**Kick-off: integrated servo motor drive for packaging axes**

We supply a large maker of packaging machines. It reopens our contract every year and compares us with other drives on the same mounting. It wants the axis amplifiers out of its cabinets, so we need a servo motor that carries its own inverter and controller. The volume is 6,000 a year.

**Ratings**
- 1.7 Nm at standstill, 1.15 Nm at 6,000 rpm, 7.6 Nm peak from standstill.
- 560 V DC supply.
- The axes index, so the rotor's own inertia must stay under 0.5 kg cm².
- Belt pull at the middle of the shaft end: 710 N at 1,000 rpm, 390 N at 6,000 rpm. Bearings must last 20,000 hours at either.

**Interfaces, fixed by the machine**
- Flange FF75 to IEC 60072: pilot 60 j6, 2.5 mm high. Four M5 cap screws on a 75 mm circle, put in from the motor's side.
- Shaft end 11 k6 x 23 mm, with a 4 x 4 mm key and an M4 centre hole.
- One cable carries the 560 V, earth, 24 V, real-time bus and two stop inputs.

**Room and mass**
- Axes stand side by side at 90 mm pitch, and the cable must plug in and out at that pitch.
- At most 85 mm above the shaft's axis and 250 mm behind the flange face.
- At most 4 kg.

**Surroundings**
- Machines are hosed down: IP65, including the shaft's exit.
- Air up to 40 °C, no fan. The flange sits on a metal frame that gives each axis at least the area of a 175 x 175 mm plate, 10 mm thick.

**Use and service**
- Either stop input alone must take the torque away.
- Position within one turn must be known at switch-on.
- Two status lights must be readable with the unit closed.
- A fitter must be able to change the electronics with the motor still bolted to the machine.

# The design

## What the brief asks of the structure

The shaft must run at 6,000 rpm, so the rotor drives it directly. A 3:1 gearbox would need a motor that runs at 18,000 rpm.

The belt acts 11.5 mm in front of the flange face. With bearing centres at 16.5 and 141 mm behind it, 390 N becomes 390 x 152.5 / 124.5 = 478 N on the front bearing and 88 N on the rear one. At 710 N the front one carries 870 N.

Width and length are tight, and there is no fan. The heat of both motor and electronics has to leave through the flange and the outer surfaces.

## Where the electronics go

| Choice | Taken | Alternative | Why it loses |
|---|---|---|---|
| Electronics | Flat box on top of the motor | Behind the motor | The two boards' area makes five 59 mm squares. At 13.6 mm pitch they stack 56 mm high: 189 + 56 = 245 mm, with 5 mm left for walls and connector |
| | | Beside the motor | 68 + 39 = 107 mm wide, over the 90 mm pitch |
| Poles | 6, with 9 teeth | 10 poles | 500 Hz in place of 300 Hz at full speed, so 2.8 times the eddy loss |
| Front bearing | 6203 | 6003, same bore | Under 7,000 hours at 390 N |
| Rear bearing | 6001, 28 mm outside | 6201, 32 mm | Won't pass the 30.5 mm stator bore on the finished rotor |

The box runs from 38 to 226 mm behind the flange face and overhangs the motor, which ends at 189 mm. The connector faces down under that overhang, so the cable adds no length. Its latch slides sideways. Open, it reaches 44.3 mm from the middle. The neighbour's side is at 55 mm, which leaves 10.7 mm.

## Torque from a 68 mm square

A 62 mm stator leaves 3 mm of housing wall at the flats. The box sets the overall length, so the stack can be long: 65.8 mm. At the bore, 1.7 Nm is 1.7 / (2π x 0.01525² x 0.0658) = 18 kPa of shear, moderate for neodymium magnets without a fan.

Each tooth carries one coil of 69 turns of 0.6 mm wire, three in series per phase. This gives about 48 V at 1,000 rpm, so 288 V at 6,000 rpm. The 560 V link can make 560/√2 = 396 V. At 2.5 A the copper, still cold, loses 1.5 x 4.3 Ω x 2.5² = 40 W.

With hot magnets I estimate 1.74 Nm at 2.5 A. A peak of 11.8 A would give only 7.2 Nm, 0.4 Nm too little, so the controller's limit has to rise to 12.8 A; the model's notes still have 11.8 A. There 7.6 Nm takes 7.6 / 12.8 = 0.59 Nm per ampere. The motor gives 0.70 at 2.5 A and 0.61 at 11.8 A, and on the same line 0.60 at 12.8 A. That is 18 A at the crest, within the power module's 30 A peak but above its lasting 15 A. It makes 18 % more copper heat at each peak than 11.8 A would, and whether the hot magnets and the module withstand it, from standstill too, has to be tested.

The rotor has two packs with six magnets each. One pack is turned over, which sets their poles 10° apart against cogging. A glass-fibre bandage 0.3 mm thick holds the magnets and leaves a 0.45 mm air gap. Each 7.9 g magnet pulls 40 N at 6,000 rpm, which puts 4 MPa in the bandage. The 29 mm rotor body has about 0.33 kg cm², and the whole rotor about 0.44.

## Bearings and shaft

The 6203 (9.95 kN) reaches (9950/478)³ million turns, or 25,000 hours at 6,000 rpm. At 710 N and 1,000 rpm it reaches the same. Shoulders and circlips fix it in the flange and on the shaft. The rear bearing slides in its seat under a wave spring, so the shaft can grow with heat.

At the 11 mm shoulder, 710 N x 11.5 mm gives 62 MPa, and the keyway's inner end sees much the same. The peak torque adds 29 MPa of shear. With a notch factor of 2 for the 0.4 mm shoulder radius or the keyway, that makes √(124² + 3 x 58²) = 160 MPa. C45 endures about 250 MPa in rotating bending, so it carries that. The seal and the flange's recess lie 0.5 mm behind the shoulder, so a seated hub runs clear.

## Heat and earth through one joint

The tray is screwed flat on the housing's milled top, over about 40 x 100 mm. This bare joint carries the power module's heat and the earth current. The price is that the motor warms the electronics. At rated load in 40 °C air I estimate 97 °C at the housing, 112 °C in the winding and up to 89 °C at the boards. Metal at 97 °C burns at a touch, so the row of axes needs a perforated guard on the machine's frame. We have to agree it with the machine's maker and test what it costs in cooling.

## Keeping water out

Three O-rings of 1.5 mm cord sit in 1.15 mm of groove, a 23 % squeeze. The cover's gasket is 1.9 mm high in a 1.5 mm groove. A fluoroelastomer lip seal closes the shaft's exit. Screws that enter the sealed room from outside, or pass through the tray into the motor, have bonded sealing washers. The cover's rear pair stands outside the gasket line and needs none.

## Pieces and processes at 6,000 a year

| Piece | Material | Process | What it asks of the shape |
|---|---|---|---|
| Flange, rear shield, encoder cover, tray, cover | Aluminium A380 | Die-cast, machined at the joints | Draft, cored pockets, even walls |
| Motor housing | Aluminium 6063-T6 | Extruded, sawn, bored | One section over 121 mm. A casting's 1° draft would take 2.1 mm off the radius |
| Shaft | Steel C45 | Turned, milled, ground | Steps that let parts on from their own end |
| Balancing rings | Aluminium 6061-T6 | Turned | Plain rings, to be drilled |
| Stator and rotor sheets | M270-35A, 0.35 mm; M400-50A, 0.5 mm | Stamped, baked into packs | Thin sheet where the flux alternates |
| Insulators; wedges | PBT-GF30 V0 | Moulded; extruded | Even walls; one section |
| Slot liners | PET film | Folded, cut | Constant section |
| Torque arm | Spring steel 301, 0.3 mm | Stamped | Flat |
| Window | Polycarbonate | Moulded | Slides behind the catches |
| Cover and window gaskets, grommets | Silicone | Moulded | Draft on the side faces |
| Connector gasket, insulating sheet, thermal pad | NBR, PC V0, silicone | Die-cut | Flat |
| Three boards | FR4 | Etched, routed | Inner corners rounded for the router |

The main bought parts are the bearings, magnets, seal, O-rings, encoder, power module, hybrid connector and screws. The encoder is absolute within one turn and sits on a 1:3 cone in the shaft's tail. The torque arm stops it from turning but gives way to run-out.

## Leads and stop circuit

Three phase leads, the thermistor pair and the encoder's lead rise through one 18 x 11 mm opening, 126 mm behind the flange face. All end in plugs. In the connector the earth contact leads by 2 mm. On the boards, live parts keep 3.2 mm from earthed metal. One stop input feeds only the high-side switches' optocouplers, the other only the low sides', so either one stops the field.

## Assembly and service

1. Shrink the wound stator into the hot housing from the rear.
2. Press the packs and rear bearing on the shaft, bond the magnets and wind the bandage.
3. Fit the front bearing in the flange, press the shaft through it, and lower both into the housing.
4. Add rear shield, encoder, its cover and the shaft seal.
5. Lead the plugs through the grommet and screw down the tray. Fit the connector, power board, control board and cover.

For service, the 560 V supply is locked off and the motor left to cool behind the guard. Then the guard comes off, the cable is unplugged and six screws free the cover. The boards are then unplugged, unscrewed and lifted out upward, with the motor still bolted on. The 560 V link needs a bleed resistor that takes it below 60 V within 5 s; its heat among the boards has to be worked out.

## Check against the brief

| Target | Verdict |
|---|---|
| 1.7 Nm; 1.15 Nm at 6,000 rpm | To be tested hot; 1.74 Nm estimated at standstill |
| 7.6 Nm peak | To be tested hot, from standstill too; 7.6 Nm estimated at 12.8 A |
| 6,000 rpm on 560 V | Met: 288 V of 396 V |
| Inertia under 0.5 kg cm² | Met: about 0.44 |
| 20,000 h under belt pull | Fatigue life met: 25,000 h; grease life at about 97 °C to be worked out, and a grease named that lasts as long |
| Flange, screws, shaft end | Met: 60 j6 x 2.5, 5.5 mm slots from the 75 mm circle outward, 11 k6 x 23, 4 x 4 key, M4 centre hole |
| One cable | Met for 560 V, earth, 24 V and stops: 2 power, earth and 10 signal contacts, of which 24 V and the stops take 4. A two-wire bus, in and out, takes 4 more, a four-wire one 8, which is 2 too many and would need a connector and bus plug with 12; the machine's maker has to tell us which it is |
| 90 mm pitch | Met: 10.7 mm clear with the latch open |
| 85 mm above axis; 250 mm long | Met: 72.8 and 226 mm |
| 4 kg | 3.4 kg estimated; to be weighed |
| IP65 | To be tested |
| 40 °C, no fan | To be tested behind the guard; least margin at the gate supply and the rear O-rings (95 °C of 100 without it). If the guard uses that up, the O-rings must be FKM and the gate supply a type for more heat |
| Two stop inputs | Two separate channels; to be tested |
| Position at switch-on | Met: single-turn absolute encoder |
| Two status lights | Not shown yet: the window has two light guides, but their lamps aren't in the model, and the guard must leave the window in view |
| Electronics changed in place | Missed: the boards lift out with the motor bolted on, but the danger of shock is still to be removed |
| 6,000 a year | Met by the processes above; not costed |

The model below has no guard, no bleed resistor and no status lamps. I won't release it until these, the bus's wires and the grease are settled and the peak current has passed the hot test.

design.py (build123d, millimetres) builds the pieces and their assembly, and ends with product, the parts list, where each made piece names the folder of its shop programs. Its other words: bodies: what moves as one, the first standing still; joins: how the copies of a body hold; joints: a tree, each at 0 in the pose drawn; holds_by: the pair that keeps a setting, or hand, or load; stops: copies that meet at the end of a range; cables: drawn only; order: each copy with the way it comes from, and how far; show: about six seconds of the product at work; stands: false if it is held, hung or bolted down; mounted: what a wall, door or bench holds; part_of: the larger machine; in_place: wound, tied or threaded where it sits; yearly: how many are made in a year; spec: the ratings, loads, sizes and flows of such a product; drives: what moves each axis; tools: tool points with their payload; tolerances: datums, sizes and fits that matter, by piece. Part 1 of 3:

FILE: design.py
"""Integrated servo motor drive: 70 mm flange, 1.7 Nm at standstill, 6,000 rpm, 560 V DC, IP65.

y runs rearward from the flange face. The motor's pieces are built about their own z, which is the
shaft's axis and points to the rear, with their y up. Tray, cover and seals are built in the product's axes.
"""

import math

from build123d import *


# Outside of the motor
FLANGE_W, FLANGE_R, FLANGE_T = 68.5, 3, 8.5
AXIS_Z = FLANGE_W / 2
BULGE_W, BULGE_H = 70, 23
PILOT_D, PILOT_BAND, PILOT_H, PILOT_RECESS_D = 60, [-0.007, 0.012], 2.5, 53  # spigot 60 j6 of the IEC 60072 flange FF75
RECESS_Y = 0.5  # the recess's floor and the seal lie behind the shaft's shoulder, clear of a hub
SLOT_W, SLOT_CIRCLES = 5.5, (75, 82)
BOLT_WAY_D, BOLT_SEAT_D = 9, 9.2  # flute and seat for an M5 cap screw of any length on the inner circle, with its ISO 7092 washer
BODY_W = 68
RELIEF_AT, RELIEF_R = 23.1, 4.5  # corner reliefs for the mounting bolts
FLAT_HALF, FACET_DROP = 20, 2.4
HOUSING_Y, SHIELD_Y, END_COVER_Y, MOTOR_END_Y = 20, 141, 149, 189
FLANGE_SCREW_AT, FLANGE_CBORE_D, FLANGE_CBORE_H = (19.3, 29), 7.4, 4.3
STUD_Y, STUD_L, STUD_H, STUD_SEAT_D = 6, 20, 13, 9
DRAFT, CORE_DRAFT = 1, 2.5
CHAMFER, EDGE_BREAK = 0.5, 0.3

# Screw holes: clearance; tapped and drilled depth. The tap goes three pitches or more past the screw's end
CLEAR = {3: 3.4, 4: 4.4}
PITCH = {3: 0.5, 4: 0.7}
FRONT_TAP, REAR_TAP, DECK_TAP, ARM_TAP, STUD_TAP = (11.5, 14), (7.2, 9.5), (6, 6.6), (6.2, 7), (9.1, 10.3)
RIM_TAP, POST_TAP, MODULE_TAP, EARTH_TAP, SHAFT_TAP, TAIL_TAP = (8.6, 9.8), (7, 8), (6, 6.8), (5.4, 6.2), (10, 13), (13.2, 15.5)

# Spigots and their O-rings
SPIGOT_D, SHIELD_SPIGOT_D, SPIGOT_L, SPIGOT_PLAY, SPIGOT_BORE = 61, 62.5, 6, 0.06, 55.5
CORD, GROOVE_W, GROOVE_H, GROOVE_AT = 1.5, 2.1, 1.15, 3
SHIELD_SCREW_AT, END_SCREW_AT, SHIELD_CBORE_D, SHIELD_CBORE_H = (19.3, 29), (29, 19.3), 6, 3.5
EAR_T, EAR_RELIEF_AT, END_WALL, END_ROOM_D = 9, 15.8, 2.5, 58

# Seal and bearings
SEAL_D, SEAL_W, SEAL_SECTORS, SEAL_SECTOR_AT = 40, 7, 8, 10
FRONT_BEARING, FRONT_RACE_D, FRONT_BEARING_Y = (17, 40, 12), 24.4, 10.5  # 6203; both bearings have C3 clearance and seals that don't touch
REAR_BEARING, REAR_RACE_D, REAR_BEARING_Y = (12, 28, 8), 17.1, 137  # 6001, which passes through the stator's bore
REAR_FLOAT = 0.01  # all round the rear bearing, which slides in its seat
BORE_CLIP_T, BORE_CLIP_GROOVE, SHAFT_CLIP_T, SHAFT_CLIP_GROOVE, CLIP_PLAY = 1.75, 42.5, 1, 16.2, 0.1  # DIN 472, DIN 471
WAVE_OD, WAVE_ID, WAVE_T, WAVE_H = 27.6, 20, 0.3, 1.4
FRONT_HUB_D, FRONT_LIP_D, FLANGE_WEB, FLANGE_RIB = 46, 34, 3.5, 4.6
LOBE_CORES = [[(4, 32.4), (16.1, 26.9), (16.1, 32.4)], [(-4, 32.4), (-19, 32.4), (-20.8, 30.4), (-20.8, 23.6), (-16.5, 26.7)]]
REAR_HUB_D, REAR_LIP_D, SHIELD_WEB, SHIELD_RIB, SHIELD_RIBS = 35, 22, 3, 4, (0, 45, 135, 180, 225, 315)

# Shaft: end 11 k6 x 23 with a centre hole DIN 332-D M4 and a keyway DIN 6885
END_D, END_L, COLLAR_D, CORE_SEAT_D, NECK_D, SHAFT_END_Y = 11, 23, 21.5, 18, 16.5, 151
TIGHT = 0.005  # the middle of k5, to which the end and both journals are ground
CENTRE_D, SHOULDER_R = 6.7, 0.4
KEY_W, KEY_L, KEY_DEPTH, KEY_INSET, KEYWAY_W = 4, 18, 2.5, 2.5, 3.98  # 4 N9; the keyway faces down
TAPER_D, TAPER_L, TAPER = 7.5, 6, 1 / 3  # the encoder's 1:3 cone

# Stator: nine teeth, one coil of 69 turns on each, three in series a phase, in star: 4.3 ohm between phases, 48 V at 1,000 rpm
TEETH, STATOR_SHEET, STATOR_SHEETS, STATOR_Y = 9, 0.35, 188, 39
STATOR_D, STATOR_BORE, STATOR_SHRINK = 62, 30.5, 0.1  # a housing at 110 C gives 0.06 of the shrink back
TOOTH_W, TIP_R, SLOT_FLOOR_R, SLOT_ROOF, SLOT_MOUTH, NEEDLE_LANE = 6.2, 16.4, 28, 6, 2.4, 1.8
NOTCHES, NOTCH_W, NOTCH_R = 3, 2.2, 29.1
LINER_T, LINER_PLAY, LINER_LAP = 0.35, 0.02, 2.8  # its lips, the wedge and its lap at both ends keep the wire 3 from bare iron
WEDGE_T, WEDGE_WEB, WEDGE_L = 1.1, 1.1, 74
CAP_T, CAP_WALL, CAP_H, CAP_RING_R, CAP_LIP_H, CAP_PEG_L, CAP_GATE_R = 3.6, 1.3, 10.5, 28.25, 6.5, 2.5, 29.85
COIL_ROWS, COIL_BEND_R = [(17.8, 2), (25.9, 4.95), (26.1, 4.95), (27.25, 0.3)], 0.8  # radius and build of the winding there: 32 mm2, room for 73 turns, beside the needle's lane
WIRE_D, COIL_END_R, COIL_END_X = 0.6, 23, 3
RING_OD, RING_ID, RING_LEAD_R, RING_PEG_D, RING_PEG_R = 61, 35, 19.6, 1.2, 28.9
PTC_R, PTC_LEAD_R, PTC_ANGLE = 26, 22, 150

# Rotor: two keyed packs with six magnets each; one pack is turned over, which sets them 10 degrees apart against cogging
POLES, SHEET, ROTOR_SHEETS, CORE_D, CORE_PRESS, SKEW = 6, 0.5, 66, 23.5, 0.03, 10
CORE_KEY, CORE_KEYWAY, CORE_KEY_ANGLE = (2.8, 0.7), (3, 0.9), -90  # width and depth
MAGNET_D, MAGNET_L, MAGNET_ARC, MAGNET_GLUE, BANDAGE_T, RIB_H = 29, 32.5, 52, 0.03, 0.3, 0.8
BALANCE_T, BALANCE_BORE = 3, CORE_SEAT_D - 0.02  # aluminium: tighter by what it outgrows the hot shaft

# Encoder and its torque arm
ENCODER_D, ENCODER_L, ENCODER_Y, ENCODER_HUB_D, ENCODER_SCREW_Y = 36.5, 31.7, 153.3, 10, 179.5
ARM_T, ARM_SCREW_X, ARM_ENCODER_Y, ARM_RING, ARM_LEAVES, ARM_SPOKE_W, ARM_PAD_D = 0.3, 23, 13.5, (11.5, 18), (0.7, 1.1), 2.4, 6.4
ENCODER_LEAD_R, ENCODER_LEAD_D, ENCODER_LEAD_Y = 23, 3, 18
SHIELD_SLOT, SHIELD_GROMMET_HEAD, SHIELD_GROMMET_SLIT = (15, 5.4), (0.7, 1.2), 1.2  # the head's overhang and thickness

# Tray
TRAY_W, TRAY_Y, LENGTH, TRAY_R = 70, 38, 226, 4
DECK_Z, TRAY_Z, FLOOR_Z, SEAM_Z = AXIS_Z + BODY_W / 2, 75.5, 78, 87
FOOT_W, TOE_Y, FOOT_END_Y = 49, 34.5, 139.5
SKIRT_X, SKIRT_T, SKIRT_Y, SKIRT_Z = 33, 3, (39.5, 190), 69
WELL_W, WELL_Y, WELL_Z = 45.6, (43.5, 136.5), 71.5
SEAL_INSET, SEAL_CORNER, SEAL_GROOVE_W, SEAL_GROOVE_H, GASKET_W, GASKET_H, LAND = 2.4, 11, 2, 1.5, 1.3, 1.9, 1.1
TRAY_BOSS_R, COVER_BOSS_R = 4.3, 6
DECK_SCREW_X, DECK_SCREW_YS, DECK_SEAT_Z, DECK_SEAT_D = 18, (55, 104, 127), DECK_Z + 4.5, 7.2
LEAD_Y, LEAD_SLOT, LEAD_SLOT_R, GROMMET_FLANGE, GROMMET_T, GROMMET_SEAT, GROMMET_TOP = 126, (18, 11), 3.5, (24, 17), 1.9, 1.5, 76.5
GROMMET_WALL = 1.2
POST_X, POST_YS, POST_D, EARTH_POST = 25.5, (54, 115, 188), 6, (16, 217.5)
CREEPAGE = 3.2  # from all that is live to earthed metal

# Cover
LIP_Z, WALL_INSET, WALL_DRAFT, COVER_T, EDGE_R = 90, 0.7, 2.4, 2.5, 0.8
TOP_Z, HEIGHT = 106.2, 107
CREASE_Y, RAMP_L, RAMP_H, NOSE_W, NOSE_Z, SHOULDER_Z = 86, 3.5, 2, 42, 98.9, 96.6
FRONT_SCREW, MID_SCREW, REAR_SCREW = (20.3, 44), (27.7, 156.3), (30.2, 221.2)
COVER_CBORE_D, LOW_SEAT_Z, MID_SEAT_Z, CORNER_R, MID_BULGE_R = 8.6, 92.5, 100.5, 4.2, 6.7
PANEL = [(21.5, 91.5), (21.5, 119), (19.4, 122.5), (19.4, 196)]
FLUTE_W, FLUTE_PITCH, FLUTE_Y = 5.7, 11, (121, 170)
ARROW, ARROW_DEPTH = [(30.4, 96.5), (24.8, 87), (30.4, 87)], 0.6
WINDOW, WINDOW_Y, WINDOW_T, WINDOW_PLAY = (39, 25), 100, 1.6, 0.2
WINDOW_SEAL, WINDOW_SEAL_W, WINDOW_SKIRT, WINDOW_WALL = (36.4, 21.6), 1.7, (32.4, 17.6), 1.1
WINDOW_LUG_D = 2.2  # lugs that place the gasket
WINDOW_CATCH_Z, WINDOW_KEY, WINDOW_ROOT_R = 100.2, 2.5, 0.3
SNAP_X, SNAP_T, BARB, BARB_W, BARB_H = 7, 1, 0.5, 7.2, 1.5
GUIDES, GUIDE_D, GUIDE_Z, GUIDE_WEB = [(8.4, 95.2), (12.9, 95.2)], 3, 99.8, (3.8, 0.6)

BOARD_T, BOARD_W, BOARD_HOLE = 1.6, 59, 3.2
POWER_Z, POWER_Y, CONTROL_Y, SPACER_L, INSERT_L = 83, (50, 199), (86, 199), 12, 5
CONTROL_Z = POWER_Z + BOARD_T + SPACER_L
WINDOW_SCREW = (-2, 97.6)
MODULE, MODULE_AT, MODULE_Z, MODULE_SCREW_PITCH, MODULE_ROW_X, ACCESS_D = (22.7, 36, 3.1), (6, 78), 76.7, 32, 13.5, 7.4
MODULE_SEAT_W = 17.6
MODULE_POWER_PINS = [-14.4, -10.4, -6.4, 0.3, 5.3, 10.3, 15.3]  # pins 18 to 24: NW, NV, NU, W, V, U, P
MODULE_SIGNAL_PINS = [15.3, 13.5, 9.6, 7.8, 3.9, 2.1, *(-1.8 - 1.4 * k for k in range(11))]  # pins 1 to 17
PIN_HOLE, SIGNAL_HOLE = 1.3, 0.7
POWER_PITCH, POWER_PIN_HOLE, POWER_PLUG_END, POWER_WIRE_H = 5.7, 1.7, 14.5, 4.2
PHASE_SOCKET, LINK_SOCKET = (0, 105.5), (-14, 142.2)
SIGNAL_WAYS, SIGNAL_PITCH, SIGNAL_H, SIGNAL_PLUG_END = 10, 1.25, 4.25, 4.5  # JST GH
ENCODER_SOCKET, BUS_SOCKET, PTC_SOCKET = (0, 143), (14.8, 195.5), (5, 140)
HEADER_AT, HEADER_WAYS, HEADER_PITCH, HEADER_PIN, HEADER_HOLE, HEADER_OUT, HEADER_TAIL, HEADER_SOCKET_H = (6.7, 188.5), 10, 2.54, 0.64, 1, 6, 3, 8.5
CONVERTER_NOTCH = (14.5, 183.9)  # the gate supply stands up through the control board
POWER_SLOT, CONTROL_SLOT, CONTROL_SLOT_Y = (17, 13), (17, 13), 131.5
PROCESSOR, PROCESSOR_AT, PAD_T = (10, 10, 1.6), (-2, 168), 5
SHEET_T, SHEET_Y, SHEET_W = 0.5, (82, 182), 60.4

# Hybrid connector
CONNECTOR_W, CONNECTOR_Y, CONNECTOR_L, CONNECTOR_Z, SHROUD, SHROUD_Z, SHROUD_WALL = 67, 208.5, 33, 63, (54, 27), 52, 2.5
PORT, PORT_SEAL, PORT_SEAL_T, PORT_SEAT = (38, 10), (54, 20), 1, 0.8
CONNECTOR_SCREWS = [(x, CONNECTOR_Y + y) for x in (-22, 22) for y in (-3.5, 3.5)]
POWER_CONTACT_XS, EARTH_CONTACT_X, EARTH_LEAD, SIGNAL_CONTACT_X, SIGNAL_CONTACT_PITCH, CONTACT_TOP = (-15, -8.5), -2, 2, 10.5, 2.3, 79
CHAMBER_D, CHAMBER_BORE, CHAMBER_Z = 5.6, 3.8, (54, 83)
LATCH_L, LATCH_Z, LATCH_T, LATCH_X, LATCH_GRIP, LATCH_DROP = 26, 73.5, 6, -44.3, 7.8, 3
LATCH_TRAVEL, LATCH_PLAY, LATCH_LUG, LATCH_NOTCH, ISLAND = 10, 0.1, 3, (0.5, 4.5), (49, 17)
CAM_X, CAM_W, CAM_DEPTH, CAM_PULL, CAM_DWELL = 16, 2.6, 2.4, 2.5, 3

POSTS = [(side * POST_X, y) for y in POST_YS for side in (-1, 1)]
FRONT_POSTS, STANDOFFS = POSTS[:2], POSTS[2:]
STACK_L, CORE_L = STATOR_SHEETS * STATOR_SHEET, ROTOR_SHEETS * SHEET
ROTOR_Y = STATOR_Y + STACK_L / 2 - CORE_L
RING_Y = STATOR_Y + STACK_L + CAP_H
TOOTH_ANGLES = [90 + 360 / TEETH * k for k in range(TEETH)]
LEAD_ANGLES = [TOOTH_ANGLES[k] for k in (1, 0, -1)]  # the teeth on which U, V and W begin
UP, DOWN = (Align.CENTER, Align.CENTER, Align.MIN), (Align.CENTER, Align.CENTER, Align.MAX)
tan = lambda degrees: math.tan(math.radians(degrees))
cos = lambda degrees: math.cos(math.radians(degrees))


def turned(point, degrees):
    c, s = math.cos(math.radians(degrees)), math.sin(math.radians(degrees))
    return point[0] * c - point[1] * s, point[0] * s + point[1] * c


def four(point):
    x, y = point
    return [(x, y), (-y, x), (-x, -y), (y, -x)]


def both(*points):
    return [(side * x, y) for x, y in points for side in (-1, 1)]


def symmetric(half):
    """A closed outline from its right half, given from front to rear."""
    return [*half, *((-p[0], *p[1:]) for p in reversed(half))]


def outline(points):
    """A sketch through corners (x, y) or (x, y, radius)."""
    with BuildSketch() as flat:
        Polygon(*[p[:2] for p in points], align=None)
        for x, y, *radius in points:
            if radius and radius[0]:
                fillet(flat.vertices().sort_by_distance((x, y, 0))[0], radius[0])
    return flat.sketch


def rounded(size, radius, at=(0, 0), grow=0):
    with BuildSketch() as flat:
        with Locations(at):
            RectangleRounded(size[0] + 2 * grow, size[1] + 2 * grow, radius + grow)
    return flat.sketch


def disc(d, at=(0, 0)):
    with BuildSketch() as flat:
        with Locations(at):
            Circle(d / 2)
    return flat.sketch


def drafted(sketch, z0, z1, angle=DRAFT):
    """A prism that has the sketch's size at z0 and narrows towards z1."""
    prism = extrude(Plane.XY.offset(z0) * sketch, amount=abs(z1 - z0), dir=(0, 0, z1 - z0), mode=Mode.PRIVATE).solid()
    return prism.draft(prism.faces().filter_by(Plane.XY, reverse=True), Plane((0, 0, z0), z_dir=(0, 0, z1 - z0)), angle)


def cored(sketch, z0, z1, angle, radius=0.6):
    """A drafted pocket with a radius round its floor at z1."""
    pocket = drafted(sketch, z0, z1, angle)
    return pocket.fillet(radius, pocket.faces().sort_by(Axis.Z)[-1 if z1 > z0 else 0].edges())


def spun(points):
    """A solid of revolution about z through corners (r, z)."""
    return revolve(Plane.XZ * outline(points), Axis.Z, mode=Mode.PRIVATE)


def tapped(d, depths, point=140):
    """A blind tapped hole from z = 0 down: the thread at its major diameter, then the tap drill and its point."""
    core, (thread, drilled) = (d - PITCH[d]) / 2, depths
    return spun([(0, 0), (0, -drilled - core * tan(90 - point / 2)), (core, -drilled), (core, -thread), (d / 2, -thread), (d / 2, 0)])


def spigot(d, z0, way):
    """Outer corners (r, z) of a spigot that stands on the face z0, with its O-ring groove and lead-in."""
    r, near, far = (d - SPIGOT_PLAY) / 2, GROOVE_AT - GROOVE_W / 2, GROOVE_AT + GROOVE_W / 2
    floor = d / 2 - GROOVE_H
    return [(a, z0 + way * b) for a, b in [(r, 0), (r, near), (floor, near), (floor, far), (r, far), (r, SPIGOT_L - CHAMFER), (r - CHAMFER, SPIGOT_L)]]


def body_corners(w=BODY_W, relief=RELIEF_AT, flat=FLAT_HALF, drop=FACET_DROP):
    """Section of the motor: a square with a relief and two facets at each corner."""
    corner = [(w / 2, flat, 1), (w / 2 - drop, relief, 1), (relief, relief, RELIEF_R), (relief, w / 2 - drop, 1), (flat, w / 2, 1)]
    return symmetric([(x, -y, r) for x, y, r in reversed(corner)] + corner)


def hub_pockets(hub_d, rib_angles, rib_w):
    """Outlines of the cored pockets between a bearing's hub, the spigot and the ribs."""
    with BuildSketch() as flat:
        Circle(SPIGOT_BORE / 2)
        Circle(hub_d / 2, mode=Mode.SUBTRACT)
        for angle in rib_angles:
            Rectangle(SPIGOT_BORE, rib_w, angle, align=(Align.MIN, Align.CENTER), mode=Mode.SUBTRACT)
        fillet([v for v in flat.vertices() if abs(v.Y) > 0.01], 1.5)
    return flat.faces()


# ---------------------------------------------------------------- motor housings

def flange_plate():
    """Outline of the mounting face: a square with a bulge on each side."""
    with BuildSketch() as plate:
        RectangleRounded(FLANGE_W, FLANGE_W, FLANGE_R)
        for side in (-1, 1):
            with BuildLine():
                arc = ThreePointArc((side * FLANGE_W / 2, -BULGE_H / 2), (side * BULGE_W / 2, 0), (side * FLANGE_W / 2, BULGE_H / 2))
                Line(arc @ 1, arc @ 0)
            make_face()
        fillet([v for v in plate.vertices() if abs(abs(v.Y) - BULGE_H / 2) < 0.01], 20)
    return plate.sketch


def flange_casting():
    """Plate and body of the flange, without pilot, pockets and bores."""
    lost = FLANGE_T * tan(DRAFT)
    with BuildPart() as casting:
        add(drafted(flange_plate(), 0, FLANGE_T))
        add(drafted(outline(body_corners(FLANGE_W - 2 * lost, RELIEF_AT + lost)), FLANGE_T, HOUSING_Y))
    return casting.part


def flange_pockets():
    """Pockets between the ribs, and in the lobes beside the screws."""
    lobes = [outline([(x, y, 1.7) for x, y in corners]).rotate(Axis.Z, angle) for corners in LOBE_CORES for angle in range(0, 360, 90)]
    pockets = [cored(face, HOUSING_Y + SPIGOT_L, FLANGE_WEB, 1.5) for face in hub_pockets(FRONT_HUB_D, range(0, 360, 45), FLANGE_RIB)]
    return pockets + [drafted(lobe, HOUSING_Y, FLANGE_WEB + 4, 1.5) for lobe in lobes]


def make_flange():
    bore, lip, seat = FRONT_BEARING[1] / 2, FRONT_LIP_D / 2, FRONT_BEARING_Y + FRONT_BEARING[2]
    groove = FRONT_BEARING_Y - BORE_CLIP_T - CLIP_PLAY
    with BuildPart() as flange:
        add(flange_casting())
        add(spun([(PILOT_RECESS_D / 2, 0), (PILOT_RECESS_D / 2, 0.3 - PILOT_H), (PILOT_RECESS_D / 2 + 0.3, -PILOT_H),
                  (PILOT_D / 2 - CHAMFER, -PILOT_H), (PILOT_D / 2, CHAMFER - PILOT_H), (PILOT_D / 2, 0)]))
        Cylinder(PILOT_RECESS_D / 2, RECESS_Y, align=UP, mode=Mode.SUBTRACT)
        add(spun([(0, HOUSING_Y), *spigot(SPIGOT_D, HOUSING_Y, 1), (0, HOUSING_Y + SPIGOT_L)]))
        add(flange_pockets(), mode=Mode.SUBTRACT)
        # one bore for seal and bearing, with the circlip's groove and the bearing's shoulder
        add(spun([(0, RECESS_Y), (bore + 0.3, RECESS_Y), (bore, RECESS_Y + 0.8), (bore, groove), (BORE_CLIP_GROOVE / 2, groove), (BORE_CLIP_GROOVE / 2, FRONT_BEARING_Y),
                  (bore, FRONT_BEARING_Y), (bore, seat), (lip, seat), (lip, HOUSING_Y + SPIGOT_L), (0, HOUSING_Y + SPIGOT_L)]), mode=Mode.SUBTRACT)
        with BuildSketch():
            with PolarLocations(sum(SLOT_CIRCLES) / 4, 4, 45):
                SlotCenterToCenter((SLOT_CIRCLES[1] - SLOT_CIRCLES[0]) / 2, SLOT_W)
        extrude(amount=FLANGE_T, mode=Mode.SUBTRACT)
        with Locations((0, 0, FLANGE_T)), PolarLocations(SLOT_CIRCLES[0] / 2, 4, 45):
            Cylinder(BOLT_SEAT_D / 2, HOUSING_Y - FLANGE_T, align=UP, mode=Mode.SUBTRACT)
        with Locations(*four(FLANGE_SCREW_AT)):
            Cylinder(CLEAR[4] / 2, HOUSING_Y, align=UP, mode=Mode.SUBTRACT)
            Cylinder(FLANGE_CBORE_D / 2, FLANGE_CBORE_H, align=UP, mode=Mode.SUBTRACT)
        with Locations(Plane((0, BODY_W / 2, STUD_Y), z_dir=(0, 1, 0))):  # bare seat of the earth stud
            Cylinder(STUD_SEAT_D / 2, 1, align=UP, mode=Mode.SUBTRACT)
            add(tapped(4, STUD_TAP), mode=Mode.SUBTRACT)
        # broken edges: rim and counterbores of the mounting face, and both mouths of each slot
        face, ears = (flange.faces().filter_by(Plane.XY).filter_by_position(Axis.Z, z - 0.01, z + 0.01) for z in (0, FLANGE_T))
        mouths = [edge for ear in ears for wire in ear.inner_wires() for edge in wire.edges()]
        chamfer([edge for edge in face.edges() if edge.distance_to((0, 0, 0)) > PILOT_D / 2 + 0.01] + mouths, EDGE_BREAK)
    return flange.part


def housing_bore():
    """Corners (r, z) of the housing's bore: flange spigot, stator seat with its shoulder, shield spigot."""
    length, shoulder = SHIELD_Y - HOUSING_Y, STATOR_Y - HOUSING_Y
    seat_end = shoulder + STACK_L + 1
    return [(SPIGOT_D / 2 + 0.4, 0), (SPIGOT_D / 2, 1.1), (SPIGOT_D / 2, shoulder), (STATOR_D / 2, shoulder), (STATOR_D / 2, seat_end),
            (SHIELD_SPIGOT_D / 2, seat_end + 1), (SHIELD_SPIGOT_D / 2, length - 1.1), (SHIELD_SPIGOT_D / 2 + 0.4, length)]


def housing_section():
    """The motor's section, with a flute down each corner along which the mounting bolt goes in."""
    with BuildSketch() as flat:
        add(outline(body_corners()))
        plain = flat.vertices()
        with PolarLocations(SLOT_CIRCLES[0] / 2, 4, 45):
            Circle(BOLT_WAY_D / 2, mode=Mode.SUBTRACT)
        fillet([v for v in flat.vertices() if min(v.distance_to(p) for p in plain) > 0.01 and abs(min(abs(v.X), abs(v.Y)) - RELIEF_AT) < 0.01], 1)
    return flat.sketch


def make_motor_housing():
    length = SHIELD_Y - HOUSING_Y
    with BuildPart() as housing:
        extrude(housing_section(), amount=length, dir=(0, 0, 1))
        add(spun([(0, 0), *housing_bore(), (0, length)]), mode=Mode.SUBTRACT)
        with Locations(*[Plane((x, y, 0), z_dir=(0, 0, -1)) for x, y in four(FLANGE_SCREW_AT)]):
            add(tapped(4, FRONT_TAP), mode=Mode.SUBTRACT)
        with Locations(*[(x, y, length) for x, y in four(SHIELD_SCREW_AT)]):
            add(tapped(3, REAR_TAP), mode=Mode.SUBTRACT)
        with Locations(*[Plane((x, BODY_W / 2, y - HOUSING_Y), z_dir=(0, 1, 0)) for x, y in deck_screws()]):
            add(tapped(3, DECK_TAP), mode=Mode.SUBTRACT)
        with BuildSketch(Plane((0, BODY_W / 2, LEAD_Y - HOUSING_Y), x_dir=(1, 0, 0), z_dir=(0, 1, 0))):  # way for the leads
            RectangleRounded(*LEAD_SLOT, LEAD_SLOT_R)
        extrude(amount=-8, mode=Mode.SUBTRACT)
    return housing.part


def shield_casting():
    """Plate and bosses of the rear shield, without spigots, pockets and bores."""
    thick = END_COVER_Y - SHIELD_Y
    with BuildPart() as casting:
        add(drafted(outline(body_corners()), 0, thick))
        for x, y in both((ARM_SCREW_X + 1, 0)):
            add(drafted(rounded((9.6, 7.6), 3, (x, y)), thick, ENCODER_Y - ARM_T - SHIELD_Y, 3))
    return casting.part


def shield_hollows():
    """Pockets between the ribs, and the slot for the encoder's lead."""
    thick = END_COVER_Y - SHIELD_Y
    pockets = [cored(face, -SPIGOT_L, thick - SHIELD_WEB, CORE_DRAFT) for face in hub_pockets(REAR_HUB_D, SHIELD_RIBS, SHIELD_RIB)]
    slot = drafted(rounded(SHIELD_SLOT, 2.5, (0, ENCODER_LEAD_R)), thick, thick - SHIELD_WEB - 0.5, CORE_DRAFT)
    return [*pockets, slot]


def make_rear_shield():
    thick, bore = END_COVER_Y - SHIELD_Y, REAR_BEARING[1] / 2
    floor = REAR_BEARING_Y + REAR_BEARING[2] + WAVE_H - SHIELD_Y
    with BuildPart() as shield:
        add(shield_casting())
        add(spun([(0, 0), *spigot(SHIELD_SPIGOT_D, 0, -1), (0, -SPIGOT_L)]))
        add(spun([(SPIGOT_BORE / 2, thick), *spigot(SPIGOT_D, thick, 1), (SPIGOT_BORE / 2 + 0.3, thick + SPIGOT_L)]))
        add(shield_hollows(), mode=Mode.SUBTRACT)
        add(spun([(0, -SPIGOT_L), (bore + REAR_FLOAT + CHAMFER, -SPIGOT_L), (bore + REAR_FLOAT, CHAMFER - SPIGOT_L), (bore + REAR_FLOAT, floor),
                  (REAR_LIP_D / 2, floor), (REAR_LIP_D / 2, thick), (0, thick)]), mode=Mode.SUBTRACT)
        with Locations(*[(x, y, thick) for x, y in four(SHIELD_SCREW_AT)]):
            CounterBoreHole(CLEAR[3] / 2, SHIELD_CBORE_D / 2, SHIELD_CBORE_H, thick)
        with Locations(*four(END_SCREW_AT)):  # tapped through
            Cylinder(1.5, thick, align=UP, mode=Mode.SUBTRACT)
        with Locations(*[(x, y, ENCODER_Y - ARM_T - SHIELD_Y) for x, y in both((ARM_SCREW_X, 0))]):
            add(tapped(3, ARM_TAP), mode=Mode.SUBTRACT)
    return shield.part


def make_shield_grommet():  # slit, so that it goes round the encoder's lead once its plug is through the slot
    overhang, head = SHIELD_GROMMET_HEAD
    with BuildPart() as grommet:
        add(drafted(rounded(SHIELD_SLOT, 2.5, grow=overhang), 0, head, 3))
        add(drafted(rounded(SHIELD_SLOT, 2.5, grow=0.1), 0, -SHIELD_WEB - 0.1, CORE_DRAFT))
        add(drafted(rounded((SHIELD_SLOT[0] + 1.2, SHIELD_SLOT[1] - 0.2), 2.5), -SHIELD_WEB - 0.1, -SHIELD_WEB - 1.6, 25))  # bead that springs out behind the web
        Hole(ENCODER_LEAD_D / 2)
        Box(SHIELD_GROMMET_SLIT, SHIELD_SLOT[1], 4 * SHIELD_WEB, align=(Align.CENTER, Align.MIN, Align.CENTER), mode=Mode.SUBTRACT)
    return grommet.part


def end_cover_casting():
    """A cup with the motor's flats, on a base with the motor's whole section."""
    length, lost = MOTOR_END_Y - END_COVER_Y, EAR_T * tan(DRAFT)
    with BuildSketch() as cup:
        for angle in (0, 90):
            Rectangle(BODY_W - 2 * lost, 2 * EAR_RELIEF_AT, angle)
        Circle(END_ROOM_D / 2 + END_WALL)
        fillet(cup.vertices(), 1.5)
    with BuildPart() as casting:
        add(drafted(outline(body_corners()), 0, EAR_T))
        add(drafted(cup.sketch, EAR_T, length))
        chamfer(casting.faces().sort_by(Axis.Z)[-1].edges(), 0.6)
        add(drafted(disc(END_ROOM_D), 0, length - END_WALL, 1.5), mode=Mode.SUBTRACT)
        fillet(casting.edges().filter_by_position(Axis.Z, length - END_WALL - 0.01, length - END_WALL + 0.01), 2)
    return casting.part


def make_encoder_cover():
    with BuildPart() as cover:
        add(end_cover_casting())
        add(spun([(0, 0), (SPIGOT_D / 2 + 0.4, 0), (SPIGOT_D / 2, 1.1), (SPIGOT_D / 2, SPIGOT_L + 0.3), (SPIGOT_D / 2 - 2, SPIGOT_L + 1.3), (0, SPIGOT_L + 1.3)]), mode=Mode.SUBTRACT)
        with Locations(*four(END_SCREW_AT)):
            Cylinder(CLEAR[3] / 2, EAR_T, align=UP, mode=Mode.SUBTRACT)
    return cover.part


# ---------------------------------------------------------------- rotor

def shaft_profile(stock=0):
    """Corners (r, z) of the shaft from front to rear; stock is left on the seats that are ground."""
    end, journal, seat, tail = ((d + fit) / 2 + stock for d, fit in ((END_D, TIGHT), (FRONT_BEARING[0], TIGHT), (CORE_SEAT_D, CORE_PRESS), (REAR_BEARING[0], TIGHT)))
    clip, collar = FRONT_BEARING_Y - SHAFT_CLIP_T - CLIP_PLAY, FRONT_BEARING_Y + FRONT_BEARING[2]
    first, last = ROTOR_Y - BALANCE_T, ROTOR_Y + 2 * CORE_L + BALANCE_T + 2
    return [(END_D / 2 - 0.6, -END_L), (end, 0.6 - END_L + stock), (end, 0), (journal - 0.3 - stock, 0), (journal, 0.8), (journal, clip), (SHAFT_CLIP_GROOVE / 2, clip),
            (SHAFT_CLIP_GROOVE / 2, FRONT_BEARING_Y), (journal, FRONT_BEARING_Y), (journal, collar), (COLLAR_D / 2, collar), (COLLAR_D / 2, first), (seat, first),
            (seat, last - 1), (CORE_SEAT_D / 2 - 0.3, last), (NECK_D / 2, last + 1), (NECK_D / 2, REAR_BEARING_Y), (tail, REAR_BEARING_Y),
            (tail, SHAFT_END_Y - 1), (REAR_BEARING[0] / 2 - 0.3, SHAFT_END_Y)]


def core_keyway():
    """Where the keyway of the rotor's packs begins and ends; it runs out on the neck."""
    return ROTOR_Y - BALANCE_T + 1, ROTOR_Y + 2 * CORE_L + BALANCE_T + 6


def make_shaft():
    first, last = core_keyway()
    with BuildPart() as shaft:
        add(spun([(0, -END_L), *shaft_profile(), (0, SHAFT_END_Y)]))
        fillet(shaft.edges().filter_by_position(Axis.Z, -0.01, 0.01).filter_by(GeomType.CIRCLE).sort_by(SortBy.RADIUS)[0], SHOULDER_R)
        with Locations(Plane((0, 0, -END_L), z_dir=(0, 0, -1))):
            add(tapped(4, SHAFT_TAP), mode=Mode.SUBTRACT)
            Cone(0, CENTRE_D / 2, CENTRE_D / 2 / tan(30), align=DOWN, mode=Mode.SUBTRACT)
        with Locations((0, 0, SHAFT_END_Y)):
            add(tapped(3, TAIL_TAP), mode=Mode.SUBTRACT)
            Cone((TAPER_D - (TAPER_L + 0.5) * TAPER) / 2, TAPER_D / 2, TAPER_L + 0.5, align=DOWN, mode=Mode.SUBTRACT)
        with BuildSketch(Plane((0, KEY_DEPTH - END_D / 2, KEY_INSET + KEY_L / 2 - END_L), x_dir=(0, 0, 1), z_dir=(0, -1, 0))):
            SlotOverall(KEY_L, KEYWAY_W)
        with BuildSketch(Plane((0, CORE_KEYWAY[1] - CORE_SEAT_D / 2, (first + last) / 2), x_dir=(0, 0, 1), z_dir=(0, -1, 0))):
            SlotOverall(last - first, CORE_KEYWAY[0])
        extrude(amount=KEY_W, mode=Mode.SUBTRACT)
    return shaft.part


def make_rotor_lamination():  # its key lies on x, half the skew from a pole
    with BuildPart() as sheet:
        with BuildSketch() as flat:
            Circle(CORE_D / 2)
            with PolarLocations(CORE_D / 2, POLES, 180 / POLES - SKEW / 2):  # ribs that place the magnets
                Rectangle(2 * RIB_H, CORE_D * tan((360 / POLES - MAGNET_ARC) / 2) - 0.3)
            Circle(CORE_SEAT_D / 2, mode=Mode.SUBTRACT)
            with Locations((CORE_SEAT_D / 2, 0)):
                Rectangle(2 * CORE_KEY[1], CORE_KEY[0])
            fillet([v for v in flat.vertices() if 0 < v.X < CORE_SEAT_D / 2 and abs(v.Y) < CORE_KEY[0]], SHEET / 2)
        extrude(amount=SHEET)
    return sheet.part


def make_magnet():
    with BuildPart() as magnet:
        with BuildSketch(Plane.XZ.rotated((0, 0, -MAGNET_ARC / 2))):
            with Locations((CORE_D / 2 + MAGNET_GLUE, 0)):
                Rectangle((MAGNET_D - CORE_D) / 2 - MAGNET_GLUE, MAGNET_L, align=Align.MIN)
        revolve(axis=Axis.Z, revolution_arc=MAGNET_ARC)
    return magnet.part


def make_bandage():
    with BuildPart() as bandage:
        Cylinder(MAGNET_D / 2 + BANDAGE_T, 2 * CORE_L, align=UP)
        Hole(MAGNET_D / 2 + 0.02)
    return bandage.part


def make_balancing_ring():  # drilled as the balancing machine asks
    with BuildPart() as ring:
        Cylinder(MAGNET_D / 2, BALANCE_T, align=UP)
        Hole(BALANCE_BORE / 2)
        chamfer(ring.edges().filter_by(GeomType.CIRCLE), 0.3)
    return ring.part


# ---------------------------------------------------------------- stator

def mirrored(half):
    """A path that ends on x, and its way back on the other side."""
    return [*half, *((p[0], -p[1], *p[2:]) for p in reversed(half[:-1]))]


def slot_half(inset=0):
    """Corners of half a slot that lies along x: the tooth's neck, its root, and the middle of the slot's floor."""
    half = 180 / TEETH
    flank = lambda x: (TOOTH_W / 2 + inset) / cos(half) - x * tan(half)
    floor = SLOT_FLOOR_R - inset / cos(SLOT_ROOF)
    root = (floor + tan(SLOT_ROOF) * flank(0)) / (1 + tan(SLOT_ROOF) * tan(half))
    return [(TIP_R + inset, flank(TIP_R + inset)), (root, flank(root)), (floor, 0)]


def slot_corners():
    neck, root, floor = slot_half()
    return mirrored([(STATOR_BORE / 2 - 1, -SLOT_MOUTH / 2), (TIP_R, -SLOT_MOUTH / 2, 0.3), (*neck, 0.5), (*root, 0.5), (*floor, 2)])


def stator_sheet_outline():
    with BuildSketch() as flat:
        Circle((STATOR_D + STATOR_SHRINK) / 2)
        with PolarLocations(NOTCH_R + 2, NOTCHES, TOOTH_ANGLES[0]):  # notches for the insulators' pegs
            RectangleRounded(4, NOTCH_W, 0.4, mode=Mode.SUBTRACT)
    return flat.sketch


def make_stator_lamination():
    with BuildPart() as sheet:
        with BuildSketch():
            add(stator_sheet_outline())
            Circle(STATOR_BORE / 2, mode=Mode.SUBTRACT)
            with PolarLocations(0, TEETH, TOOTH_ANGLES[0] + 180 / TEETH):
                add(outline(slot_corners()), mode=Mode.SUBTRACT)
        extrude(amount=STATOR_SHEET)
    return sheet.part


def liner_corners(depth):
    """The slot liner at a depth under its outer face, from one lip round the slot to the other."""
    neck, root, floor = slot_half(LINER_PLAY + depth)
    return mirrored([(neck[0], -NEEDLE_LANE / 2), (*neck, 0.55 - depth), (*root, 0.55 - depth), (*floor, 2 - depth)])


def make_slot_liner():  # folded film, with a lip behind each tooth tip
    with BuildPart() as liner:
        extrude(outline(liner_corners(0) + liner_corners(LINER_T)[::-1]), amount=STACK_L + 2 * LINER_LAP, dir=(0, 0, 1))
    return liner.part


def make_slot_wedge():
    """Its head shuts the slot behind the liner's lips, and its web parts the two phases."""
    (front, y), _, (floor, _) = slot_half(LINER_T + 2 * LINER_PLAY)
    back, tip = front + WEDGE_T, floor - 0.1
    half = [(front, y + 0.15, 0.3), (back, y + 0.15 - WEDGE_T * tan(180 / TEETH), 0.3), (back, -WEDGE_WEB / 2, 0.3), (tip, -WEDGE_WEB / 2, 0.4)]
    with BuildPart() as wedge:
        extrude(outline(half + [(x, -y, r) for x, y, r in reversed(half)]), amount=WEDGE_L, dir=(0, 0, 1))
    return wedge.part


def make_stator_insulator():
    lean, lip_r = tan(DRAFT), COIL_ROWS[0][0] - CAP_WALL - 0.1
    with BuildPart() as cap:
        add(spun([(CAP_RING_R - 0.2, 0), (SPIGOT_D / 2 - 0.3, 0), (SPIGOT_D / 2 - 0.33, CAP_WALL), (CAP_RING_R + CAP_WALL + CAP_H * lean, CAP_WALL),
                  (CAP_RING_R + CAP_WALL, CAP_H), (CAP_RING_R, CAP_H)]))
        for angle in TOOTH_ANGLES:
            with BuildSketch(Plane.YZ.rotated((0, 0, angle)).offset(lip_r + 0.5)) as saddle:  # the wire runs over this
                Trapezoid(TOOTH_W - 0.02, CAP_T, 90 - DRAFT, align=(Align.CENTER, Align.MIN))
                fillet(saddle.vertices().group_by(Axis.Y)[-1], COIL_BEND_R)
            extrude(amount=CAP_RING_R - lip_r)
            add(drafted(rounded((CAP_WALL, TOOTH_W), 0.4, (lip_r + CAP_WALL / 2, 0)), 0, CAP_LIP_H).rotate(Axis.Z, angle))
        add(saddle_cores(), mode=Mode.SUBTRACT)
        for angle in TOOTH_ANGLES[:: TEETH // NOTCHES]:
            add(drafted(rounded((0.9, NOTCH_W - 0.2), 0.3, (NOTCH_R + 0.55, 0)), 0, -CAP_PEG_L).rotate(Axis.Z, angle))
        add(drafted(rounded((16, 4), 0.5, (0, -CAP_GATE_R - 2)), CAP_WALL, 0, 2), mode=Mode.SUBTRACT)  # a flat for the gate's vestige
        with Locations(*[(*p, CAP_H) for p in ring_pegs()]):
            Cone(RING_PEG_D / 2, RING_PEG_D / 2 - 0.04, BOARD_T - 0.1, align=UP)
    return cap.part


def saddle_cores():
    """Pockets under the insulator's saddles, for an even wall."""
    near, far = COIL_ROWS[0][0], CAP_RING_R - 0.3
    return [drafted(rounded((far - near, TOOTH_W - 2 * CAP_WALL - 0.4), 0.6, ((near + far) / 2, 0)), 0, CAP_T - CAP_WALL - 0.3, 2).rotate(Axis.Z, angle) for angle in TOOTH_ANGLES]


def ring_pegs():
    return [turned((RING_PEG_R, 0), TOOTH_ANGLES[k]) for k in (0, 3, 5)]  # unevenly set, so that the ring fits one way


def make_coil():  # lies along x, about z = 0
    w, length = TOOTH_W + 2 * LINER_T + 4 * LINER_PLAY, STACK_L + 2 * CAP_T + 2 * LINER_PLAY
    with BuildPart() as coil:
        for r, build in COIL_ROWS:
            with BuildSketch(Plane.YZ.offset(r)):
                RectangleRounded(w + 2 * build, length + 2 * build, COIL_BEND_R + build)
        loft(ruled=True)
        with BuildSketch(Plane.YZ):
            RectangleRounded(w, length, COIL_BEND_R)
        extrude(amount=STATOR_D, mode=Mode.SUBTRACT)
        with Locations(*[(COIL_END_R, side * COIL_END_X, length / 2 + 1) for side in (-1, 1)]):  # start and finish
            Cylinder(WIRE_D / 2, CAP_H - CAP_T + BOARD_T, align=UP)
    return coil.part


def make_thermistor():
    """Three PTC beads in series, one for each phase, on the rear end turns."""
    first, span = PTC_ANGLE - 180 / TEETH, 2 * 360 / TEETH
    with BuildPart() as chain:
        with PolarLocations(PTC_R, 3, first, span, endpoint=True):
            Box(2.2, 8, 1.6, align=UP)
        with BuildSketch(Plane.XZ.rotated((0, 0, first))):
            with Locations((PTC_R, 1)):
                Circle(0.4)
        revolve(axis=Axis.Z, revolution_arc=span)
        with PolarLocations((PTC_R + PTC_LEAD_R) / 2, 1, PTC_ANGLE):  # sleeve over the splice to its lead
            Box(PTC_R - PTC_LEAD_R + 1.5, 1.2, 1.6, align=UP)
    return chain.part


def coil_ends():
    return [[turned((COIL_END_R, side * COIL_END_X), angle) for side in (-1, 1)] for angle in TOOTH_ANGLES]


def ring_leads():
    return [turned((RING_LEAD_R, 0), angle) for angle in LEAD_ANGLES]


def make_interconnect_ring():
    with BuildPart() as ring:
        Cylinder(RING_OD / 2, BOARD_T, align=UP)
        Hole(RING_ID / 2)
        for d, places in ((WIRE_D + 0.3, sum(coil_ends(), [])), (PIN_HOLE, ring_leads()), (RING_PEG_D + 0.2, ring_pegs()), (2, [turned((PTC_LEAD_R, 0), PTC_ANGLE)])):
            with Locations(*places):
                Hole(d / 2)
    return ring.part


# ---------------------------------------------------------------- encoder

def make_torque_arm():
    """A spring plate, stiff in turn only. Thin leaves lead from its feet and from the encoder's screws to the tips of a cross."""
    (side, across), pads = ARM_LEAVES, [*both((ARM_SCREW_X, 0)), (0, ARM_ENCODER_Y), (0, -ARM_ENCODER_Y)]
    slant = math.degrees(math.atan2(ARM_ENCODER_Y, ARM_SCREW_X))
    with BuildSketch() as windows:
        Rectangle(2 * ARM_SCREW_X - side, 2 * ARM_ENCODER_Y - across)
        for angle in (slant, -slant):
            Rectangle(4 * ARM_SCREW_X, ARM_SPOKE_W, angle, mode=Mode.SUBTRACT)
        Circle(ARM_RING[1] / 2, mode=Mode.SUBTRACT)
        with Locations(*pads):
            Circle(ARM_PAD_D / 2, mode=Mode.SUBTRACT)
        fillet([v for v in windows.vertices() if abs(v.Y) > 0.01], 0.4)
    with BuildPart() as arm:
        with BuildSketch() as flat:
            RectangleRounded(2 * ARM_SCREW_X + side, 2 * ARM_ENCODER_Y + across, 1)
            plain = flat.vertices()
            with Locations(*pads):
                Circle(ARM_PAD_D / 2)
            fillet([v for v in flat.vertices() if abs(v.Y) > 0.01 and min(v.distance_to(p) for p in plain) > 0.01], 1)
            add(windows.sketch, mode=Mode.SUBTRACT)
        extrude(amount=ARM_T)
        Hole(ARM_RING[0] / 2)
        with Locations(*pads):
            Hole(BOARD_HOLE / 2)
    return arm.part


def make_encoder_body():
    with BuildPart() as body:
        with Locations((0, 0, 0.8)):
            Cylinder(ENCODER_D / 2, ENCODER_L - 0.8, align=UP)
        chamfer(body.edges().sort_by(Axis.Z)[-1], 1)
        with Locations((0, ARM_ENCODER_Y), (0, -ARM_ENCODER_Y)):
            Cylinder(3.2, 1, align=UP)
            Cylinder(1.5, 7, align=UP, mode=Mode.SUBTRACT)
        Hole(ENCODER_HUB_D / 2 + 0.05)
        with Locations((0, ENCODER_D / 2 + 2.5, 20)):  # socket of its lead
            Box(13, 9, 9)
        with Locations((0, ENCODER_LEAD_R, ENCODER_LEAD_Y)):
            Cylinder(ENCODER_LEAD_D / 2, 5, align=DOWN, mode=Mode.SUBTRACT)
    return body.part


def make_encoder_hub():  # z = 0 at the end of the motor's shaft
    top = ENCODER_SCREW_Y - SHAFT_END_Y
    return spun([(1.65, -TAPER_L), ((TAPER_D - TAPER_L * TAPER) / 2, -TAPER_L), ((TAPER_D + TAPER) / 2, 1), (ENCODER_HUB_D / 2, 1), (ENCODER_HUB_D / 2, top), (1.65, top)])


# ---------------------------------------------------------------- tray and cover

def deck_screws():
    return both(*[(DECK_SCREW_X, y) for y in DECK_SCREW_YS])


def module_screws():
    return [(MODULE_AT[0], MODULE_AT[1] + side * MODULE_SCREW_PITCH / 2) for side in (-1, 1)]


def tray_outline(grow=0):
    return rounded((TRAY_W, LENGTH - TRAY_Y), TRAY_R, (0, (TRAY_Y + LENGTH) / 2), grow)


def seal_line(grow):
    """The area inside the cover gasket's middle line, grown all round. It passes inside the rear screws."""
    x, front, rear = TRAY_W / 2 - SEAL_INSET + grow, TRAY_Y + SEAL_INSET - grow, LENGTH - SEAL_INSET + grow
    cut = SEAL_CORNER + grow * (2 - math.sqrt(2))
    return outline(symmetric([(x, front, 4 + grow), (x, rear - cut, 5 + grow), (x - cut, rear, 5 + grow)]))


def room(grow, boss_r):
    """The inside of tray or cover, less the bosses of the front and middle screws."""
    with BuildSketch() as flat:
        add(seal_line(grow))
        plain = flat.vertices()
        with Locations(*[(x, y - 5) for x, y in both(FRONT_SCREW)]):
            SlotCenterToCenter(10, 2 * boss_r, 90, mode=Mode.SUBTRACT)
        with Locations(*both((MID_SCREW[0] + 5, MID_SCREW[1]))):
            SlotCenterToCenter(10, 2 * boss_r, mode=Mode.SUBTRACT)
        fillet([v for v in flat.vertices() if min(v.distance_to(p) for p in plain) > 0.01 and (abs(v.X) > 30 or v.Y < FRONT_SCREW[1] - 1)], 1.2)
    return flat.sketch


def seal_band(width, z0, z1, angle):
    """The gasket's path as a band that is so wide at z0 and narrows towards z1."""
    lean = abs(z1 - z0) * tan(angle)
    return drafted(seal_line(width / 2), z0, z1, angle) - drafted(seal_line(lean - width / 2), z1, z0, angle)

def well_outline():
    """Widest beside the power module, whose pins keep their distance from it."""
    x, first, last = POST_X - POST_D / 2 - 0.5, MODULE_AT[1] - MODULE[1] / 2, MODULE_AT[1] + MODULE[1] / 2 + 1
    boss_x, boss_y = FRONT_SCREW[0] - TRAY_BOSS_R - 1, FRONT_SCREW[1] + TRAY_BOSS_R + 1
    return outline(symmetric([(boss_x, WELL_Y[0], 1.5), (boss_x, boss_y, 3.5), (x, boss_y, 2), (x, first - 2.5, 3), (WELL_W / 2, first, 3), (WELL_W / 2, last, 3), (x, last + 2.5, 3), (x, WELL_Y[1], 3)]))


def tray_toe():
    """The foot's sloping front."""
    return extrude(Plane.YZ * outline([(TOE_Y, DECK_Z), (TRAY_Y + 1, DECK_Z), (TRAY_Y + 1, TRAY_Z), (TRAY_Y, TRAY_Z), (TOE_Y, DECK_Z + 0.8)]),
                   amount=FOOT_W / 2 - 0.6, both=True, mode=Mode.PRIVATE)


def tray_casting():
    """The tray with all that the die forms; its faces at their finished heights."""
    with BuildPart() as tray:
        add(drafted(tray_outline(), TRAY_Z, SEAM_Z))
        add(drafted(rounded((FOOT_W, FOOT_END_Y - TRAY_Y), 0.5, (0, (FOOT_END_Y + TRAY_Y) / 2)), TRAY_Z, DECK_Z, 2))
        add(tray_toe())
        for x, y in both((SKIRT_X, sum(SKIRT_Y) / 2)):
            add(drafted(rounded((SKIRT_T, SKIRT_Y[1] - SKIRT_Y[0]), 1.4, (x - math.copysign(0.2, x), y + 0.5)), TRAY_Z, SKIRT_Z, 3))
        add(cored(room(-SEAL_GROOVE_W / 2 - LAND, TRAY_BOSS_R), SEAM_Z, FLOOR_Z, CORE_DRAFT), mode=Mode.SUBTRACT)
        add(cored(well_outline(), FLOOR_Z, WELL_Z, 3), mode=Mode.SUBTRACT)
        add(seal_band(SEAL_GROOVE_W + 0.1, SEAM_Z, SEAM_Z - SEAL_GROOVE_H, 4), mode=Mode.SUBTRACT)
        # what follows is: seat of the power module, posts for the boards and the earth lead, screw seats, ports
        add(drafted(rounded((MODULE_SEAT_W + 0.5, MODULE[1] + 3), 2, MODULE_AT), WELL_Z, MODULE_Z, 3))
        for at in POSTS:
            add(drafted(disc(POST_D + 0.5, at), FLOOR_Z, POWER_Z, 3))
        add(drafted(rounded((POST_D + 1, POST_D + 5), 3, (EARTH_POST[0], EARTH_POST[1] + 2)), FLOOR_Z, POWER_Z - 1, 3))
        add(drafted(disc(POST_D + 0.4, EARTH_POST), POWER_Z - 1, POWER_Z, 3))
        for at in POSTS:
            add(drafted(disc(POST_D + 0.5, at), TRAY_Z, TRAY_Z - 2.5, 3))
        for at in deck_screws():
            add(drafted(disc(DECK_SEAT_D - 0.2, at), WELL_Z, DECK_SEAT_Z, 5))
        for at in both(FRONT_SCREW):
            add(drafted(disc(5.5, at), DECK_Z, TRAY_Z - 0.5, 4), mode=Mode.SUBTRACT)
        add(drafted(rounded(GROMMET_FLANGE, 5, (0, LEAD_Y), 0.9), WELL_Z, WELL_Z + GROMMET_SEAT, 5))
        add(drafted(rounded(GROMMET_FLANGE, 5, (0, LEAD_Y), 0.6), DECK_Z, DECK_Z + GROMMET_SEAT, 5), mode=Mode.SUBTRACT)
        add(drafted(rounded(LEAD_SLOT, LEAD_SLOT_R, (0, LEAD_Y), 0.1), WELL_Z + GROMMET_SEAT, DECK_Z + GROMMET_SEAT, 3), mode=Mode.SUBTRACT)
        add(drafted(rounded(PORT, 3, (0, CONNECTOR_Y), 0.15), FLOOR_Z, TRAY_Z, 3), mode=Mode.SUBTRACT)
    return tray.part


def make_tray():
    with BuildPart() as tray:
        add(tray_casting())
        for z, d, depths, point, places in ((SEAM_Z, 4, RIM_TAP, 140, both(FRONT_SCREW, MID_SCREW, REAR_SCREW)), (POWER_Z, 3, POST_TAP, 140, POSTS),
                                            (POWER_Z, 3, EARTH_TAP, 180, [EARTH_POST]), (MODULE_Z, 3, MODULE_TAP, 180, module_screws())):
            with Locations(*[(x, y, z) for x, y in places]):
                add(tapped(d, depths, point), mode=Mode.SUBTRACT)
        with Locations(*[(x, y, FLOOR_Z) for x, y in [*deck_screws(), *CONNECTOR_SCREWS]]):
            Hole(CLEAR[3] / 2, FLOOR_Z - DECK_Z)
    return tray.part


def roof(front_z, ramp, drop=0):
    """All that lies under the cover's top, as seen from the side; drop lowers it to the ceiling."""
    step = [(CREASE_Y - RAMP_L, TOP_Z - ramp - drop)] if ramp else []
    side = [(TRAY_Y - 1, SEAM_Z - 1), (LENGTH + 1, SEAM_Z - 1), (LENGTH + 1, TOP_Z - drop), (CREASE_Y, TOP_Z - drop), *step, (TRAY_Y - 1, front_z - drop)]
    return extrude(Plane.YZ * outline(side), amount=TRAY_W, both=True, mode=Mode.PRIVATE)


def roof_edges(solid):
    tops = solid.faces().filter_by(lambda f: f.normal_at().Z > 0.7)
    return [e for f in tops for e in f.edges() if sum(e in g.edges() for g in tops) == 1]


def cover_walls():
    """The cover's outside above its lip, with the rear corners cut away for their screws."""
    x, (sx, sy) = TRAY_W / 2 - WALL_INSET, REAR_SCREW
    half = [(x, TRAY_Y + WALL_INSET + 0.3, TRAY_R - WALL_INSET), (x, sy - CORNER_R, 1.8), (sx - CORNER_R, sy - CORNER_R, CORNER_R), (sx - CORNER_R, LENGTH - WALL_INSET + 0.3, 1.8)]
    with BuildPart() as walls:
        add(drafted(outline(symmetric(half)), LIP_Z, HEIGHT, WALL_DRAFT))
        add(roof(SHOULDER_Z, RAMP_H), mode=Mode.INTERSECT)
        fillet(roof_edges(walls.part), EDGE_R)
    return walls.part


def cover_nose():
    """The raised middle of the sloping front, flush with the lip."""
    with BuildPart() as nose:
        add(drafted(rounded((NOSE_W + 1, CREASE_Y + 4 - TRAY_Y), 1.6, (0, (TRAY_Y + CREASE_Y + 4) / 2 + 0.05)), SEAM_Z, HEIGHT, WALL_DRAFT - 1))
        add(roof(NOSE_Z, 0), mode=Mode.INTERSECT)
        fillet(roof_edges(nose.part), EDGE_R)
    return nose.part


def cover_room():
    inside = drafted(room(-SEAL_GROOVE_W / 2 - 0.6, COVER_BOSS_R), SEAM_Z, TOP_Z, 2)
    middle = drafted(rounded((2 * FRONT_SCREW[0] - 2 * COVER_BOSS_R - 3, CREASE_Y - FRONT_SCREW[1] + 4), 2, (0, (CREASE_Y + FRONT_SCREW[1]) / 2 + 1.5)), SEAM_Z, TOP_Z, 2)
    parts = [(inside & roof(SHOULDER_Z, RAMP_H, COVER_T)).solid(), (middle & roof(NOSE_Z, 0, COVER_T)).solid()]
    return parts[0].fillet(0.5, roof_edges(parts[0])) + parts[1].fillet(0.5, roof_edges(parts[1]))


def window_seal(grow=0):
    """The outline of the window's gasket, with a lug on each long side."""
    with BuildSketch() as flat:
        add(rounded(WINDOW_SEAL, 2, (0, WINDOW_Y), grow))
        with Locations(*[(0, WINDOW_Y + side * (WINDOW_SEAL[1] / 2 + 0.2)) for side in (-1, 1)]):
            SlotCenterToCenter(0.4, WINDOW_LUG_D + 2 * grow, 90)
    return flat.sketch


def window_seat():
    """Recess for the pane, seat of its gasket, and the opening for its skirt, which one corner keys."""
    at, ledge = (0, WINDOW_Y), HEIGHT - WINDOW_T
    x, front, rear = WINDOW_SKIRT[0] / 2 + WINDOW_PLAY, WINDOW_Y - WINDOW_SKIRT[1] / 2 - WINDOW_PLAY, WINDOW_Y + WINDOW_SKIRT[1] / 2 + WINDOW_PLAY
    opening = outline([(-x, front, 1.2), (x - WINDOW_KEY, front, 1.2), (x, front + WINDOW_KEY, 1.2), (x, rear, 1.2), (-x, rear, 1.2)])
    return [drafted(rounded(WINDOW, 1.2, at, WINDOW_PLAY + 0.25), HEIGHT, ledge, 3), drafted(window_seal(0.4), ledge, ledge - SEAL_GROOVE_H, 3),
            drafted(opening, ledge - SEAL_GROOVE_H, WINDOW_CATCH_Z, CORE_DRAFT)]


def cover_screw_seats():
    return [(at, LOW_SEAT_Z if at[1] != MID_SCREW[1] else MID_SEAT_Z) for at in both(FRONT_SCREW, MID_SCREW, REAR_SCREW)]
